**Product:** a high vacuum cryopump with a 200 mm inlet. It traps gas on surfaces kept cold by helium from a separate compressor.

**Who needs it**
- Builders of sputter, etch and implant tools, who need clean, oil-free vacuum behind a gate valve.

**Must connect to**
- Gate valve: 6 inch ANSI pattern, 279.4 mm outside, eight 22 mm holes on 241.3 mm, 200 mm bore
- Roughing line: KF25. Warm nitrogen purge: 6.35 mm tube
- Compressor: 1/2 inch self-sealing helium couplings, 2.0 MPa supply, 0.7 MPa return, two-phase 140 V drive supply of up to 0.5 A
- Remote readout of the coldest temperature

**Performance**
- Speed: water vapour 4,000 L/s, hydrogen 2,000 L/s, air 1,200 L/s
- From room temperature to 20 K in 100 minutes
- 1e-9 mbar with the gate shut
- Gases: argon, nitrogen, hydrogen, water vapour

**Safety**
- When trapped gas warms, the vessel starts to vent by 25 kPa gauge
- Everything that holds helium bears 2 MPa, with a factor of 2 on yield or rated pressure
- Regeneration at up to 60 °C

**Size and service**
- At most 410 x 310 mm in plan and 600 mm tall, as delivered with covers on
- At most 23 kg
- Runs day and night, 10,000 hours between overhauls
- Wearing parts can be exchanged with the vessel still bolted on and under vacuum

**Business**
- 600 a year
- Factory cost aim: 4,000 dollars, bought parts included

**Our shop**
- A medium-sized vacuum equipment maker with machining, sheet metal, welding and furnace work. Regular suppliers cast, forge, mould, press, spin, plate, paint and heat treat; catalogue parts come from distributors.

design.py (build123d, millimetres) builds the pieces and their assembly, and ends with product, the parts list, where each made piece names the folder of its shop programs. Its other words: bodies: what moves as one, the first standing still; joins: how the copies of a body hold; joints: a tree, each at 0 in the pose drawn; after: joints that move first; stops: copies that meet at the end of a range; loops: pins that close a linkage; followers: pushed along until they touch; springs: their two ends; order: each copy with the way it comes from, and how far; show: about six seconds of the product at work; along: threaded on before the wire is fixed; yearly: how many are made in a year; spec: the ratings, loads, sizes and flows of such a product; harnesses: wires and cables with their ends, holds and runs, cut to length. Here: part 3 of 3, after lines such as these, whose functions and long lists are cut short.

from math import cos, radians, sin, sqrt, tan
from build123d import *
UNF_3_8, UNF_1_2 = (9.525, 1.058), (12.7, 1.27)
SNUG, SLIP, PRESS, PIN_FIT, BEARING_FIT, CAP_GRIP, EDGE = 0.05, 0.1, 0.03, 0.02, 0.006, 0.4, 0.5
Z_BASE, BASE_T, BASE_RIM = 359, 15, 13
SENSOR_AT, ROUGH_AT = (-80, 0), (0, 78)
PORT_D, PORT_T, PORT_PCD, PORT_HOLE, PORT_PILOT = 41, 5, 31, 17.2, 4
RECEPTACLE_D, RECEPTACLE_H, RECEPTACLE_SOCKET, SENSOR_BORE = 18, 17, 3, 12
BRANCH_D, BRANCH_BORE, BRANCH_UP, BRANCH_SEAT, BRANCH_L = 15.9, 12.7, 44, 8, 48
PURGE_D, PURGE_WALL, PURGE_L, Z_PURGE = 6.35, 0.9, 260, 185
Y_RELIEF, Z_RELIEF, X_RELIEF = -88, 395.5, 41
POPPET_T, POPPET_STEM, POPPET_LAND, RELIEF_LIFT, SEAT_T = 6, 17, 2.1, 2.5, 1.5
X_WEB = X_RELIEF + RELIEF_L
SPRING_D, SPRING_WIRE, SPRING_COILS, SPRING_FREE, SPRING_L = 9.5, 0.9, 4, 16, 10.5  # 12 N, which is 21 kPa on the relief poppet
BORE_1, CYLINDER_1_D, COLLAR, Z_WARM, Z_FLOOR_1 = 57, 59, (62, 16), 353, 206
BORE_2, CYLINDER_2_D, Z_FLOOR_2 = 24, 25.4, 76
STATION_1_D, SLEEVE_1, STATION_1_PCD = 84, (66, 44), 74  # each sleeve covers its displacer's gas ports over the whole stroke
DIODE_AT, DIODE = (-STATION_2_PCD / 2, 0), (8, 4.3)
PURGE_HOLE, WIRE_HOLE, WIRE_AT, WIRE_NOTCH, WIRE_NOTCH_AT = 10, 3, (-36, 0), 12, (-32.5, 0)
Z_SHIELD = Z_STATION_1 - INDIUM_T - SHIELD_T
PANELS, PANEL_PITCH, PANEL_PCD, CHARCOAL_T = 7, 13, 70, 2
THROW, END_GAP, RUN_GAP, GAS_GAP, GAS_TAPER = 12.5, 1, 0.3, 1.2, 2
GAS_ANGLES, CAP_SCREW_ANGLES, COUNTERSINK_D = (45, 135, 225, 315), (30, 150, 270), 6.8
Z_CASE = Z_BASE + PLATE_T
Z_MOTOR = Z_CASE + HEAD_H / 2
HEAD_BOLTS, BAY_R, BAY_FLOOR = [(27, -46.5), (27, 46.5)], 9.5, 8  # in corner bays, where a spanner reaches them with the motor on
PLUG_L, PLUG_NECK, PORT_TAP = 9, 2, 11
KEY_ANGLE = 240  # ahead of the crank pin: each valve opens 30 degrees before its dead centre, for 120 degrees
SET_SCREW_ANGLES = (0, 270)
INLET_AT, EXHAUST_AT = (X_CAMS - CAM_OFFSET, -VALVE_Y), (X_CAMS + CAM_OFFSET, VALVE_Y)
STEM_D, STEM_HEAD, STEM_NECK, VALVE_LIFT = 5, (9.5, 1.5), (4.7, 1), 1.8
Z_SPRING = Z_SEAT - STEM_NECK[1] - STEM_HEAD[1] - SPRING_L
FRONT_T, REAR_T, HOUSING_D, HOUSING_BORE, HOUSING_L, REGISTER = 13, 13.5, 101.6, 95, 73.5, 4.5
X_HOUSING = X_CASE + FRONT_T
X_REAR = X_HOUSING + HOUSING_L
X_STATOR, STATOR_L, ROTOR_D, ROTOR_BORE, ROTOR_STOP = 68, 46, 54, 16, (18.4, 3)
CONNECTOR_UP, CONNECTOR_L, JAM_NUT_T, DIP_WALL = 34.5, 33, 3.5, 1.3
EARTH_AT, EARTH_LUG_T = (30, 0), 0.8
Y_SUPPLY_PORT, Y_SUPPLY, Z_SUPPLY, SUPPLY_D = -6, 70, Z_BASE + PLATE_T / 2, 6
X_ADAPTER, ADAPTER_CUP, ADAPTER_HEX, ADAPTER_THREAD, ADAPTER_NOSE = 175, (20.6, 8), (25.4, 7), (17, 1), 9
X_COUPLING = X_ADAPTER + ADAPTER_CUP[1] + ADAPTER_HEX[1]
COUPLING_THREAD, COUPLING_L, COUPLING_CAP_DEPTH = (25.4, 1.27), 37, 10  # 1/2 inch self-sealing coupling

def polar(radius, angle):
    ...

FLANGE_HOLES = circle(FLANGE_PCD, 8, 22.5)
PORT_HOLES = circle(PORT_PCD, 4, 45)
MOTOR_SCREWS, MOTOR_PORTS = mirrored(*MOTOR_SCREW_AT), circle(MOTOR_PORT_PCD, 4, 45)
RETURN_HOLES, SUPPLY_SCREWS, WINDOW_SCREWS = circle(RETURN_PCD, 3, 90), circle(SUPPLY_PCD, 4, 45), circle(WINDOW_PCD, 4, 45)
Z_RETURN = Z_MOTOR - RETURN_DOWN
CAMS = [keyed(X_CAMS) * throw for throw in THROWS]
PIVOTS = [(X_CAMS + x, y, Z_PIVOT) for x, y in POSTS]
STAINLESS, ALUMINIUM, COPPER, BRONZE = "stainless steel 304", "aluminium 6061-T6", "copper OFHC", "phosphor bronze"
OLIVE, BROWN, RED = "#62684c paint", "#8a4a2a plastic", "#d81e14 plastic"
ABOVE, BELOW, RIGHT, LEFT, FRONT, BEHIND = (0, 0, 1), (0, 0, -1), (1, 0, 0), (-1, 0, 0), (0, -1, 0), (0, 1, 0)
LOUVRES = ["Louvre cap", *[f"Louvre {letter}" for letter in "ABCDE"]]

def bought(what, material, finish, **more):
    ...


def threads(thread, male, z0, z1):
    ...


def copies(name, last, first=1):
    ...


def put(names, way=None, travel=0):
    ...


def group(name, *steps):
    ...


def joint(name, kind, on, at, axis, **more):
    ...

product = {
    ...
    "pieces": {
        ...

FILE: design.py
        "Yoke bushing": bought("wrapped bush ISO 3547 8 x 10 x 15, lined with filled PTFE, self-lubricating", "bronze", "bronze"),
        **{name: bought(f"{what}, PTFE filled with 25% glass, for dry gas", "PTFE", "white plastic") for name, what in {
            "First seal": "piston cap seal 57 x 3.5", "Second seal": "split piston ring 24 x 21.5 x 1.7", "Rod seal": "rod cap seal 8 x 3.5"}.items()},
        "Sight glass": bought("toughened sight glass DIN 7080 40 x 10, 40 bar", "glass", "clear"),
        "Relief screen": bought("mesh strainer thimble 13 x 70, 100 mesh, with a sprung neck", STAINLESS, "stainless steel", grams=3, flexible=True),
        "Key": bought("parallel key DIN 6885 B 3 x 3 x 22", "steel", "steel"),
        "Wave washer": bought("bearing preload wave washer 21 x 27.5 x 0.3, 2 high when free", "spring steel", "steel", flexible=True),
        "Trunnion washer": bought("wave washer 14 x 21 x 0.3, 1.5 high when free", "stainless spring steel 301", "stainless steel", flexible=True),
        "Shield foil": bought("indium foil washer 64 x 84 x 0.13", "indium", "aluminium", grams=2),
        "Array foil": bought("indium foil washer 32 x 50 x 0.13", "indium", "aluminium", grams=1),
        "Louvre foil": bought("indium foil washer 3.2 x 7 x 0.13", "indium", "aluminium", grams=0.03),
        "Charcoal": bought("activated charcoal granules, 1200 m2/g", "charcoal", "black", grams=9),
        "Gauze stack": bought("regenerator discs of 200 mesh bronze gauze, 47.1 across", "bronze", "bronze", grams=365),
        "Lead shot": bought("regenerator lead spheres 0.25 mm, between screens", "lead", "dark grey", grams=130),
        "Seal expander": bought("piston ring expander band 21.5, 22.5 when free, strip 3.35 x 0.4", "stainless spring steel 301", "stainless steel", flexible=True),
        "Grommet": bought("push-in grommet for a hole of 3", "PTFE", "white plastic", flexible=True),
        "Diode": bought("silicon diode temperature sensor 10 to 400 K on a copper bobbin, with leads", "copper", "brass", grams=1),
        "Sensor receptacle": bought("hermetic receptacle, 4 pins, solder mount", STAINLESS, "stainless steel", grams=20),
        "Sensor cap": bought("flanged dust cap 18", "LDPE", RED, flexible=True),
        "Motor connector": bought("hermetic jam nut receptacle, 4 pins, 250 V 5 A", STAINLESS, "stainless steel", grams=30,
                                  threads=threads(UNF_1_2, True, REAR_T, CONNECTOR_L - EDGE)),
        "Jam nut": bought("jam nut 1/2-20", "steel", OLIVE, threads=threads(UNF_1_2, False, 0, JAM_NUT_T)),
        "Connector cap": bought("vinyl dust cap 12.7", "PVC", RED, flexible=True),
        "Stator": bought("frameless two-phase synchronous motor 72 rpm 5 Nm 140 V 50 W", "steel", "blackened steel", grams=1400),
        "Rotor": bought("frameless two-phase synchronous motor 72 rpm 5 Nm 140 V 50 W", "steel", "steel", grams=700),
        "Helium coupling": bought("self-sealing helium coupling 1/2 inch, male half", "steel", "zinc steel", grams=110,
                                  threads=threads(ADAPTER_THREAD, False, 0, ADAPTER_NOSE + 2) + threads(COUPLING_THREAD, True, 14, COUPLING_L)),
        "Coupling cap": bought("knurled dust cap for a 1/2 inch coupling", "steel", "#b5b07c paint",
                               threads=threads(COUPLING_THREAD, False, 0, COUPLING_CAP_DEPTH)),
        "Helium relief valve": bought("helium relief valve 3/8-24, 28 bar", "brass", "brass", threads=threads(UNF_3_8, True, -PLUG_NECK, -PLUG_L)),
        "Drive screw": bought("round head drive screw, type U, No. 6, 6 long", "steel", OLIVE),
    },
    "bodies": {  # the trunnion's slight rocking and the seals' float are left out
        "frame": ["Base plate-1"],
        "crank": ["Motor shaft-1", "Rotor-1", "Key-1", "Crank-1", "Drive bearing inner-1", "E-clip-2", *copies("Set screw", 2), "Eccentric-1",
                  *copies("Valve bearing inner", 2), *copies("Motor bearing inner", 2)],
        "displacers": ["Yoke-1", "Upper rod-1", "Lower rod-1", "Rod pin-1", "Displacer cap-1", "First seal-1", "Expander O-ring-1", *copies("Cap screw", 3),
                       "Large displacer-1", "Gauze stack-1", "Large pin-1", "Trunnion-1", *copies("Second seal", 2), "Seal expander-1",
                       "Small pin-1", "Small displacer-1", "Lead shot-1", "Cap O-ring-1", "Trunnion washer-1", *copies("Gauze plate", 2)],
        "drive roller": ["Drive bearing outer-1"],
        "inlet roller": ["Valve bearing outer-1"],
        "exhaust roller": ["Valve bearing outer-2"],
        "inlet rocker": ["Rocker-1", "Rocker bushing-1", "Adjusting bolt-1", "Lock nut-1"],
        "exhaust rocker": ["Rocker-2", "Rocker bushing-2", "Adjusting bolt-2", "Lock nut-2"],
        "inlet valve": ["Valve stem-1", "Seat disc-1", "Stem O-ring-1"],
        "exhaust valve": ["Valve stem-2", "Seat disc-2"],
        "relief": ["Relief poppet-1", "Poppet O-ring-1", "Spring seat-1", "E-clip-1"],
    },
    "joins": [
        # Vacuum furnace brazes
        *[["First station-1", other, "braze"] for other in ("First cylinder-1", "Step plate-1")],
        *[["Second cylinder-1", other, "braze"] for other in ("Step plate-1", "Second station-1")],
        *[["Yoke-1", other, "braze"] for other in ("Upper rod-1", "Lower rod-1")],
        # TIG welds
        *[["Base plate-1", other, "weld"] for other in ("First cylinder-1", "Relief elbow-1", "Shell-1")],
        *[["Roughing riser-1", other, "weld"] for other in ("Roughing branch-1", "Purge tube-1")],
        ["Shell-1", "Inlet flange-1", "weld"], ["Relief elbow-1", "Relief flange-1", "weld"],
        ["Supply tube-1", "Supply flange-1", "solder"], ["Supply tube-1", "Coupling adapter-1", "solder"], ["Return stub-1", "Coupling adapter-2", "solder"],
        *[[lug, "Radiation shield-1", "solder"] for lug in copies("Lug", 4)],
        # Tin-silver solder
        *[[f"{louvre}-1", spoke, "solder"] for louvre in LOUVRES for spoke in ("Lower spoke-1", "Upper spoke-1")],
        ["Lower spoke-1", "Upper spoke-1", "solder"], ["Sensor receptacle-1", "Sensor flange-1", "solder"],
        # Epoxy
        ["Stator-1", "Motor housing-1", "glue"], ["Trunnion-1", "Small displacer-1", "glue"], ["Small pin-1", "Trunnion-1", "glue"],
        *[[bed, panel, "glue"] for bed, panel in zip(copies("Charcoal", PANELS + 1), ["Cold cap-1", *copies("Cold panel", PANELS)])],
        *[[f"Rocker bushing-{k}", f"Rocker-{k}", "press"] for k in (1, 2)],
        *[[f"{a}-{k}", b, "press"] for a, b in (("Rocker pin", "Rocker bracket-1"), ("Motor bearing inner", "Motor shaft-1"),
                                               ("Valve bearing inner", "Eccentric-1"), ("Drive screw", "Crankcase-1")) for k in (1, 2)],
        ["Yoke bushing-1", "Valve plate-1", "press"], ["Yoke bushing-2", "Crankcase-1", "press"], ["Drive bearing inner-1", "Crank-1", "press"],
        ["Rod pin-1", "Displacer cap-1", "press"], ["Large pin-1", "Large displacer-1", "press"], ["Small pin-1", "Small displacer-1", "press"],
        ["Rotor-1", "Motor shaft-1", "press"], *[[pin, "Valve plate-1", "press"] for pin in copies("Crankcase dowel", 2)],
        ["Gland-1", "Valve plate-1", "glue"],  # thread locker
        # The discs of gauze are rammed in between their two plates, and the cap shuts all three in
        ["Gauze stack-1", "Large displacer-1", "press"], ["Gauze plate-1", "Large displacer-1", "rests"], ["Gauze plate-2", "Gauze stack-1", "rests"],
        *[["Seal expander-1", ring, "clamp"] for ring in copies("Second seal", 2)],
        *[[f"Seat disc-{k}", f"Valve stem-{k}", "snap"] for k in (1, 2)],
        ["Sensor cap-1", "Sensor receptacle-1", "press"], ["Connector cap-1", "Motor connector-1", "press"], ["Relief screen-1", "Relief elbow-1", "press"],
    ],
    "joints": [
        joint("crank", "hinge", "frame", (X_HOUSING, 0, Z_MOTOR), RIGHT),
        joint("displacers", "slide", "frame", (0, 0, Z_CASE), ABOVE, range=(-THROW, THROW)),
        joint("drive roller", "hinge", "crank", (0, THROW, Z_MOTOR), RIGHT),
        joint("inlet roller", "hinge", "crank", CAMS[0].position, RIGHT),
        joint("exhaust roller", "hinge", "crank", CAMS[1].position, RIGHT),
        # With the inlet up, a rocker leaves its shut valve and follows its cam 10 degrees further back
        joint("inlet rocker", "hinge", "frame", PIVOTS[0], RIGHT, range=(0, 3.3)),
        joint("exhaust rocker", "hinge", "frame", PIVOTS[1], LEFT, range=(0, 3.3)),
        # The cams lift the valves by 1.6; the rest is the adjusting bolts' room
        joint("inlet valve", "slide", "frame", (*INLET_AT, Z_CASE), BELOW, range=(0, VALVE_LIFT)),
        joint("exhaust valve", "slide", "frame", (*EXHAUST_AT, Z_CASE), BELOW, range=(0, VALVE_LIFT)),
        joint("relief", "slide", "frame", (X_WEB, Y_RELIEF, Z_RELIEF), RIGHT, range=(0, RELIEF_LIFT), holds_by="load"),
    ],
    "loops": [{"between": ["displacers", "drive roller"], "type": "slot", "at": (0, THROW, Z_MOTOR), "axis": RIGHT, "along": BEHIND}],
    "followers": [
        {"joint": "inlet rocker", "between": ["Rocker-1", "Valve bearing outer-1"], "toward": -1},
        {"joint": "exhaust rocker", "between": ["Rocker-2", "Valve bearing outer-2"], "toward": -1},
        {"joint": "inlet valve", "between": ["Valve stem-1", "Adjusting bolt-1"], "toward": -1},
        {"joint": "exhaust valve", "between": ["Valve stem-2", "Adjusting bolt-2"], "toward": -1},
    ],
    "stops": [
        {"joint": "inlet valve", "at": 0, "between": ["Seat disc-1", "Inlet valve body-1"]},
        {"joint": "exhaust valve", "at": 0, "between": ["Seat disc-2", "Exhaust valve body-1"]},
        {"joint": "relief", "at": 0, "between": ["Relief poppet-1", "Relief cap-1"]},  # it rests on its O-ring just short of this
        {"joint": "relief", "at": RELIEF_LIFT, "between": ["Spring seat-1", "Relief cap-1"]},
    ],
    "springs": [
        {"copy": "Valve spring-1", "from": ["frame", (*INLET_AT, Z_SPRING)], "to": ["inlet valve", (*INLET_AT, Z_SPRING + SPRING_L)]},
        {"copy": "Valve spring-2", "from": ["frame", (*EXHAUST_AT, Z_SPRING)], "to": ["exhaust valve", (*EXHAUST_AT, Z_SPRING + SPRING_L)]},
        {"copy": "Valve spring-3", "from": ["relief", (X_WEB - SPRING_L, Y_RELIEF, Z_RELIEF)], "to": ["frame", (X_WEB, Y_RELIEF, Z_RELIEF)]},
    ],
    "order": [  # O-rings that are stretched into a groove go straight on
        group("cold finger", put("First cylinder-1"), put("Step plate-1", BELOW, 20), put("First station-1", BELOW, 60),
              put("Second cylinder-1", BELOW, 20), put("Second station-1", BELOW, 45)),
        group("yoke", put("Yoke-1"), put("Upper rod-1", ABOVE, 20), put("Lower rod-1", BELOW, 20)),
        group("roughing tee", put("Roughing riser-1"), put("Roughing branch-1", BEHIND, 20), put("Purge tube-1", BELOW, 100)),
        group("supply line", put("Supply tube-1"), put("Supply flange-1", LEFT, 25), put("Coupling adapter-1", RIGHT, 20)),
        group("return line", put("Return stub-1"), put("Coupling adapter-2", RIGHT, 20)),
        group("feedthrough", put("Sensor flange-1"), put("Sensor receptacle-1", ABOVE, 20)),
        group("shield", put("Radiation shield-1"), put(copies("Lug", 4), BELOW, 60)),
        group("louvres", put("Lower spoke-1"), put("Upper spoke-1", ABOVE, 20), put([f"{louvre}-1" for louvre in LOUVRES], BELOW, 30)),
        # The charcoal is strewn on wet epoxy before the panels are stacked
        group("cold array", put("Cold cap-1"), put("Charcoal-1", ABOVE, 30), put("Array plate-1", BELOW, 10), put(copies("Panel bolt", 3), BELOW, 110),
              *[put(names, ABOVE, 110) for k in range(1, PANELS + 1)
                for names in (copies("Panel spacer", 3 * k, 3 * k - 2), f"Cold panel-{k}", f"Charcoal-{k + 1}")],
              put(copies("Large spring washer", 9, 7), ABOVE, 30), put(copies("Panel nut", 3), ABOVE, 30)),
        group("relief valve", put("Relief poppet-1"), put("Poppet O-ring-1", LEFT, 25), put("Relief cap-1", LEFT, 25), put("Valve spring-3", LEFT, 25),
              put("Spring seat-1", LEFT, 25), put("E-clip-1", FRONT, 25)),
        group("inlet stem", put("Valve stem-1"), put("Seat disc-1", ABOVE, 40), put("Stem O-ring-1", ABOVE, 10)),
        group("exhaust stem", put("Valve stem-2"), put("Seat disc-2", ABOVE, 40)),
        group("inlet valve", put("Inlet valve body-1"), put("Valve O-ring-1", BELOW, 10), put("Gallery O-ring-1", ABOVE, 30), put("@inlet stem", BELOW, 45)),
        group("exhaust valve", put("Exhaust valve body-1"), put("Valve O-ring-2", BELOW, 10), put("@exhaust stem", BELOW, 45)),
        *[group(f"rocker {k}", put(f"Rocker-{k}"), put(f"Rocker bushing-{k}", RIGHT, 10), put(f"Lock nut-{k}", BELOW, 10),
                put(f"Adjusting bolt-{k}", BELOW, 15)) for k in (1, 2)],
        group("crankcase", put("Crankcase-1"), put("Yoke bushing-2", BELOW, 110), put(copies("Drive screw", 2), FRONT, 15),
              put("Glass O-ring-1", LEFT, 30), put("Sight glass-1", LEFT, 35), put("Glass retainer-1", LEFT, 30), put(copies("Retainer screw", 4), LEFT, 30)),
        group("trunnion", put("Trunnion-1"), put("Seal expander-1", BELOW, 20), put("Second seal-2", BELOW, 20), put("Second seal-1", BELOW, 20)),
        # The shot is poured in between its screens
        group("displacers", put("Small displacer-1"), put("Lead shot-1", ABOVE, 100), put("@trunnion", ABOVE, 20),
              put("Small pin-1", RIGHT, 30), put("Trunnion washer-1", ABOVE, 20), put("Large displacer-1", ABOVE, 20), put("Large pin-1", FRONT, 60),
              put("Gauze plate-1", ABOVE, 100), put("Gauze stack-1", ABOVE, 100), put("Gauze plate-2", ABOVE, 40)),
        group("cap", put("Displacer cap-1"), put("Expander O-ring-1", BELOW, 35), put("First seal-1", BELOW, 35), put("Cap O-ring-1", BELOW, 20)),
        group("end plug", put("End plug-1"), put("End O-ring-1", BELOW, 15)),
        group("cams", put("Eccentric-1"), put(["Valve bearing inner-1", "Valve bearing outer-1"], LEFT, 15),
              put(["Valve bearing inner-2", "Valve bearing outer-2"], RIGHT, 15)),
        group("crank", put("Crank-1"), put(["Drive bearing inner-1", "Drive bearing outer-1"], LEFT, 15), put("E-clip-2", FRONT, 40)),
        group("rear plate", put("Rear plate-1"), put("Line O-ring-3", LEFT, 10), put("Motor connector-1", LEFT, 40),
              put("Jam nut-1", RIGHT, 20), put("Large spring washer-10", LEFT, 15), put("Earth screw-1", LEFT, 15), put("Wave washer-1", LEFT, 15)),
        group("rotor", put("Motor shaft-1"), put("Rotor-1", LEFT, 115),
              put(["Motor bearing inner-1", "Motor bearing outer-1"], LEFT, 65), put(["Motor bearing inner-2", "Motor bearing outer-2"], RIGHT, 15)),
        group("motor", put("Motor housing-1"), put("Stator-1", LEFT, 60), put("@rotor", RIGHT, 135),
              put("Housing O-ring-1", LEFT, 65), put("Front plate-1", LEFT, 65), put("Housing O-ring-2", RIGHT, 15), put("@rear plate", RIGHT, 20),
              put(copies("Tie bolt", 8), RIGHT, 100), put("Key-1", (0, *polar(1, KEY_ANGLE)), 15), put("@cams", LEFT, 30),
              put("@crank", LEFT, 20), *[put(screw, (0, *polar(1, KEY_ANGLE + angle)), 20) for screw, angle in zip(copies("Set screw", 2), SET_SCREW_ANGLES)]),
        group("head", put("Valve plate-1"), put(["Yoke bushing-1", *copies("Crankcase dowel", 2)], ABOVE, 25), put("Rod O-ring-1", BELOW, 20),
              put("Rod seal-1", BELOW, 20), put("Gland-1", BELOW, 20),
              put(copies("Valve spring", 2), ABOVE, 35), put("@inlet valve", ABOVE, 30), put("@exhaust valve", ABOVE, 30),
              put("Rocker bracket-1", ABOVE, 30), put(copies("Bracket screw", 2), ABOVE, 50), put("@rocker 1", ABOVE, 20), put("@rocker 2", ABOVE, 20),
              put("Rocker pin-1", LEFT, 20), put("Rocker pin-2", RIGHT, 20), put("@yoke", ABOVE, 120), put("Crankcase O-ring-1", ABOVE, 120),
              put("@crankcase", ABOVE, 120), put(copies("Crankcase screw", 4), BELOW, 45),
              put(["Plug O-ring-1", "Plug O-ring-2", "Access O-ring-1"], FRONT, 20), put(["Guide plug-1", "Helium relief valve-1", "Access plug-1"], FRONT, 30),
              put("@end plug", ABOVE, 20), put("Line O-ring-1", RIGHT, 10), put("@supply line", RIGHT, 20),
              *[{"put": [screw], "path": [(14.5, 0, 0), (0, 0, 20 * z)]} for screw, (_, z) in zip(copies("Supply screw", 4), SUPPLY_SCREWS)],
              # With the key upright both cams pass 1 above the rockers; the drive bearing is watched into the yoke through the sight glass
              put("Motor O-ring-1", RIGHT, 10), put("@motor", RIGHT, 120),
              *[{"put": [screw], "path": [(26, 0, 0), (0, 3 * y, 0)]} for screw, (y, _) in zip(copies("Motor screw", 4), MOTOR_SCREWS)],
              put("@cap", BELOW, 40), put("Rod pin-1", FRONT, 40), put("@displacers", BELOW, 30),
              *[put(screw, (*polar(1, angle), 0), 15) for screw, angle in zip(copies("Cap screw", 3), CAP_SCREW_ANGLES)]),
        put("Base plate-1"), put("@cold finger", BELOW, 20), put("Relief elbow-1", ABOVE, 25), put("Relief flange-1", RIGHT, 20),
        put("Shell-1", BELOW, 300), put("Inlet flange-1", BELOW, 20),
        put("Cylinder O-ring-1", ABOVE, 10), put("@head", ABOVE, 340), put(copies("Head screw", 4), ABOVE, 160),
        *[{"put": [bolt], "path": [(0, 0, 15), (0, 2 * y, 0)]} for bolt, (_, y) in zip(copies("Head bolt", 2), HEAD_BOLTS)],
        put("Line O-ring-2", RIGHT, 10), put("@return line", RIGHT, 20),
        *[{"put": [screw], "path": [(14.5, 0, 0), (0, y, z), (80, 0, 0)]} for screw, (y, z) in zip(copies("Return screw", 3), RETURN_HOLES)],
        put(copies("Coupling O-ring", 2), RIGHT, 15), put(copies("Helium coupling", 2), RIGHT, 15),
        put([*copies("Coupling cap", 2), "Connector cap-1"], RIGHT, 20),
        {"put": ["Diode-1"], "path": [(-15, 0, 0), (0, 0, -90)]}, {"put": ["Diode screw-1"], "path": [(0, 0, 12), (-15, 0, 0), (0, 0, -100)]},
        put("Grommet-1", BELOW, 200), put(copies("Port O-ring", 2), ABOVE, 20), put("@feedthrough", ABOVE, 20), put(copies("Port screw", 4), ABOVE, 190),
        put("Relief screen-1", BELOW, 350), put("Shield foil-1", BELOW, 200), put("@shield", BELOW, 200), put("Shield ring-1", BELOW, 200),
        put(copies("Large spring washer", 6), BELOW, 200), put(copies("Shield screw", 6), BELOW, 200), put("@roughing tee", ABOVE, 190),
        *[{"put": [screw], "path": [(0, 0, 13), (x, 0, 0), (0, 0, 180)]} for screw, (x, _) in zip(copies("Port screw", 8, 5), PORT_HOLES)],
        put("Array foil-1", BELOW, 70), put("@cold array", BELOW, 190),
        put(copies("Small spring washer", 4), BELOW, 70), put(copies("Array screw", 4), BELOW, 70),
        put(copies("Louvre foil", 4), BELOW, 45), put("@louvres", BELOW, 45),
        put(copies("Small spring washer", 8, 5), BELOW, 45), put(copies("Louvre screw", 4), BELOW, 45),
        put("Neck O-ring-1", RIGHT, 10), put("@relief valve", RIGHT, 25), put("Sensor cap-1", ABOVE, 20),
        put("Inlet O-ring-1", BELOW, 10), put("Shipping cover-1", BELOW, 10),
        put(copies("Cover washer", 4), BELOW, 10), put(copies("Cover bolt", 4), BELOW, 40),
        *[{"put": [name], "path": [(0, 0, 25), (x, y, 0)]}
          for name, (x, y) in zip(copies("Cover washer", 8, 5) + copies("Cover nut", 4), 2 * FLANGE_HOLES[::2])],
    ],
    "harnesses": [  # the motor's switch and fuse are in the compressor that feeds it
        {"name": "Motor leads", "after": "Housing O-ring-2",
         "ends": {"winding": {"on": "Stator-1", "by": "lead", "at": (X_STATOR + STATOR_L, -36, Z_MOTOR - 12), "out": RIGHT, "row": BEHIND, "pitch": 1.5},
                  "pins": {"on": "Motor connector-1", "by": "solder", "at": (X_REAR - REGISTER - 2, 0, Z_MOTOR + CONNECTOR_UP),
                           "out": LEFT, "row": ABOVE, "pitch": 3}},
         "runs": [["winding", 95, (122, -36, Z_MOTOR + 5), (120, -22, Z_MOTOR + 30), "pins"]],
         "wires": [[net, f"winding.{pin}", f"pins.{pin}", f"AWG22 PTFE {colour}", 0.5]
                   for pin, (net, colour) in enumerate([("PHASE_A", "red"), ("COMMON", "white"), ("PHASE_B", "black")], 1)]},
        {"name": "Earth lead", "after": "Earth screw-1",
         "ends": {"lug": {"on": "Earth screw-1", "by": "ring M4", "at": (X_REAR - REGISTER, EARTH_AT[0], Z_MOTOR), "out": ABOVE, "row": LEFT},
                  "pin": {"on": "Motor connector-1", "by": "solder", "at": (X_REAR - REGISTER - 2, 3.5, Z_MOTOR + CONNECTOR_UP), "out": LEFT}},
         "runs": [["lug", 50, (122, 18, Z_MOTOR + 32), "pin"]],
         "wires": [["PE", "lug.1", "pin.1", "AWG20 PTFE green-yellow"]]},
        {"name": "Sensor leads", "after": "Port O-ring-1",  # laid and taped before the shield goes in
         "ends": {"diode": {"on": "Diode-1", "by": "lead", "at": (DIODE_AT[0], -DIODE[0] / 2, Z_FLOOR_2 + 2.5), "out": FRONT, "row": RIGHT, "pitch": 1},
                  "pins": {"on": "Sensor receptacle-1", "by": "solder", "at": (*SENSOR_AT, Z_BASE + PORT_T - RECEPTACLE_SOCKET),
                           "out": BELOW, "row": BEHIND, "pitch": 3}},
         "holds": {name: {"by": "tape", "on": on, "at": (-d / 2 - 0.7, 0, z), "along": ABOVE} for name, on, d, z in (
             ("cold", "Second cylinder-1", CYLINDER_2_D, 128), ("middle", "Second cylinder-1", CYLINDER_2_D, 165),
             ("cool", "First station-1", SLEEVE_1[0], 235), ("warm", "First cylinder-1", CYLINDER_1_D, 295))},
         "runs": [["diode", 60, (-20, -8, 92), "cold", 38, "middle", 90, (-24, 0, 180), (*WIRE_AT, Z_SHIELD - 5), (*WIRE_AT, Z_FLOOR_1 + 4), "cool",
                   62, "warm", 140, (-50, -42, 318), (*SENSOR_AT, Z_BASE - 25), "pins"]],
         "wires": [["DIODE+", "diode.1", "pins.1", "AWG32 PTFE red", 1e-5], ["DIODE-", "diode.2", "pins.2", "AWG32 PTFE black", 1e-5]]},
    ],

    "spec": {
        "size": [370, 279, 533], "grams": 20000, "rpm": 72, "watts": 50, "mbar": 1e-9, "bake_c": 70, "range_c": [-263, 70],
        "vacuum": ["Shell-1", "Base plate-1", "Inlet flange-1"], "meets": ["Ar", "N2", "H2", "water vapour"],
        "mates": [["Inlet flange-1", "PCD 241.3"],
                  ["Roughing branch-1", "KF25 flange", (0, ROUGH_AT[1] + BRANCH_SEAT + BRANCH_L, Z_BASE + BRANCH_UP), BEHIND],
                  ["Purge tube-1", "weld end 6.35", (*ROUGH_AT, Z_PURGE + PURGE_L), ABOVE]],
        "loads": [*[{"in": name, "bar": 20} for name in ("First cylinder-1", "Second cylinder-1", "Crankcase-1", "Motor housing-1", "Supply tube-1")],
                  {"joint": "crank", "newton_metres": 5}],
        "work": [{"drive": "crank", "by": "motor", "out": "displacers", "travel": 2 * THROW, "newtons": 250, "rated": 5000}],
        "flows": [
            {"of": "helium", "bar": 20, "in": (X_COUPLING, Y_SUPPLY, Z_SUPPLY), "out": (15, 0, Z_WARM - 0.5),
             "open": {"crank": -60}, "shut": {"crank": 120}, "bore": 2},
            {"of": "helium", "bar": 20, "in": (15, 0, Z_WARM - 0.5), "out": (X_COUPLING, 0, Z_RETURN),
             "open": {"crank": 120}, "shut": {"crank": -60}, "bore": 2},
            {"of": "nitrogen", "bar": 0.2, "in": (*ROUGH_AT, Z_PURGE + PURGE_L - 2),
             "out": (0, ROUGH_AT[1] + BRANCH_SEAT + BRANCH_L - 4, Z_BASE + BRANCH_UP), "bore": 4},
        ],
    },
    "show": [{"move": {"crank": 1800}, "seconds": 4.2, "steady": True},
             {"move": {"relief": RELIEF_LIFT}, "seconds": 0.9}, {"move": {"relief": 0}, "seconds": 0.9}],
}
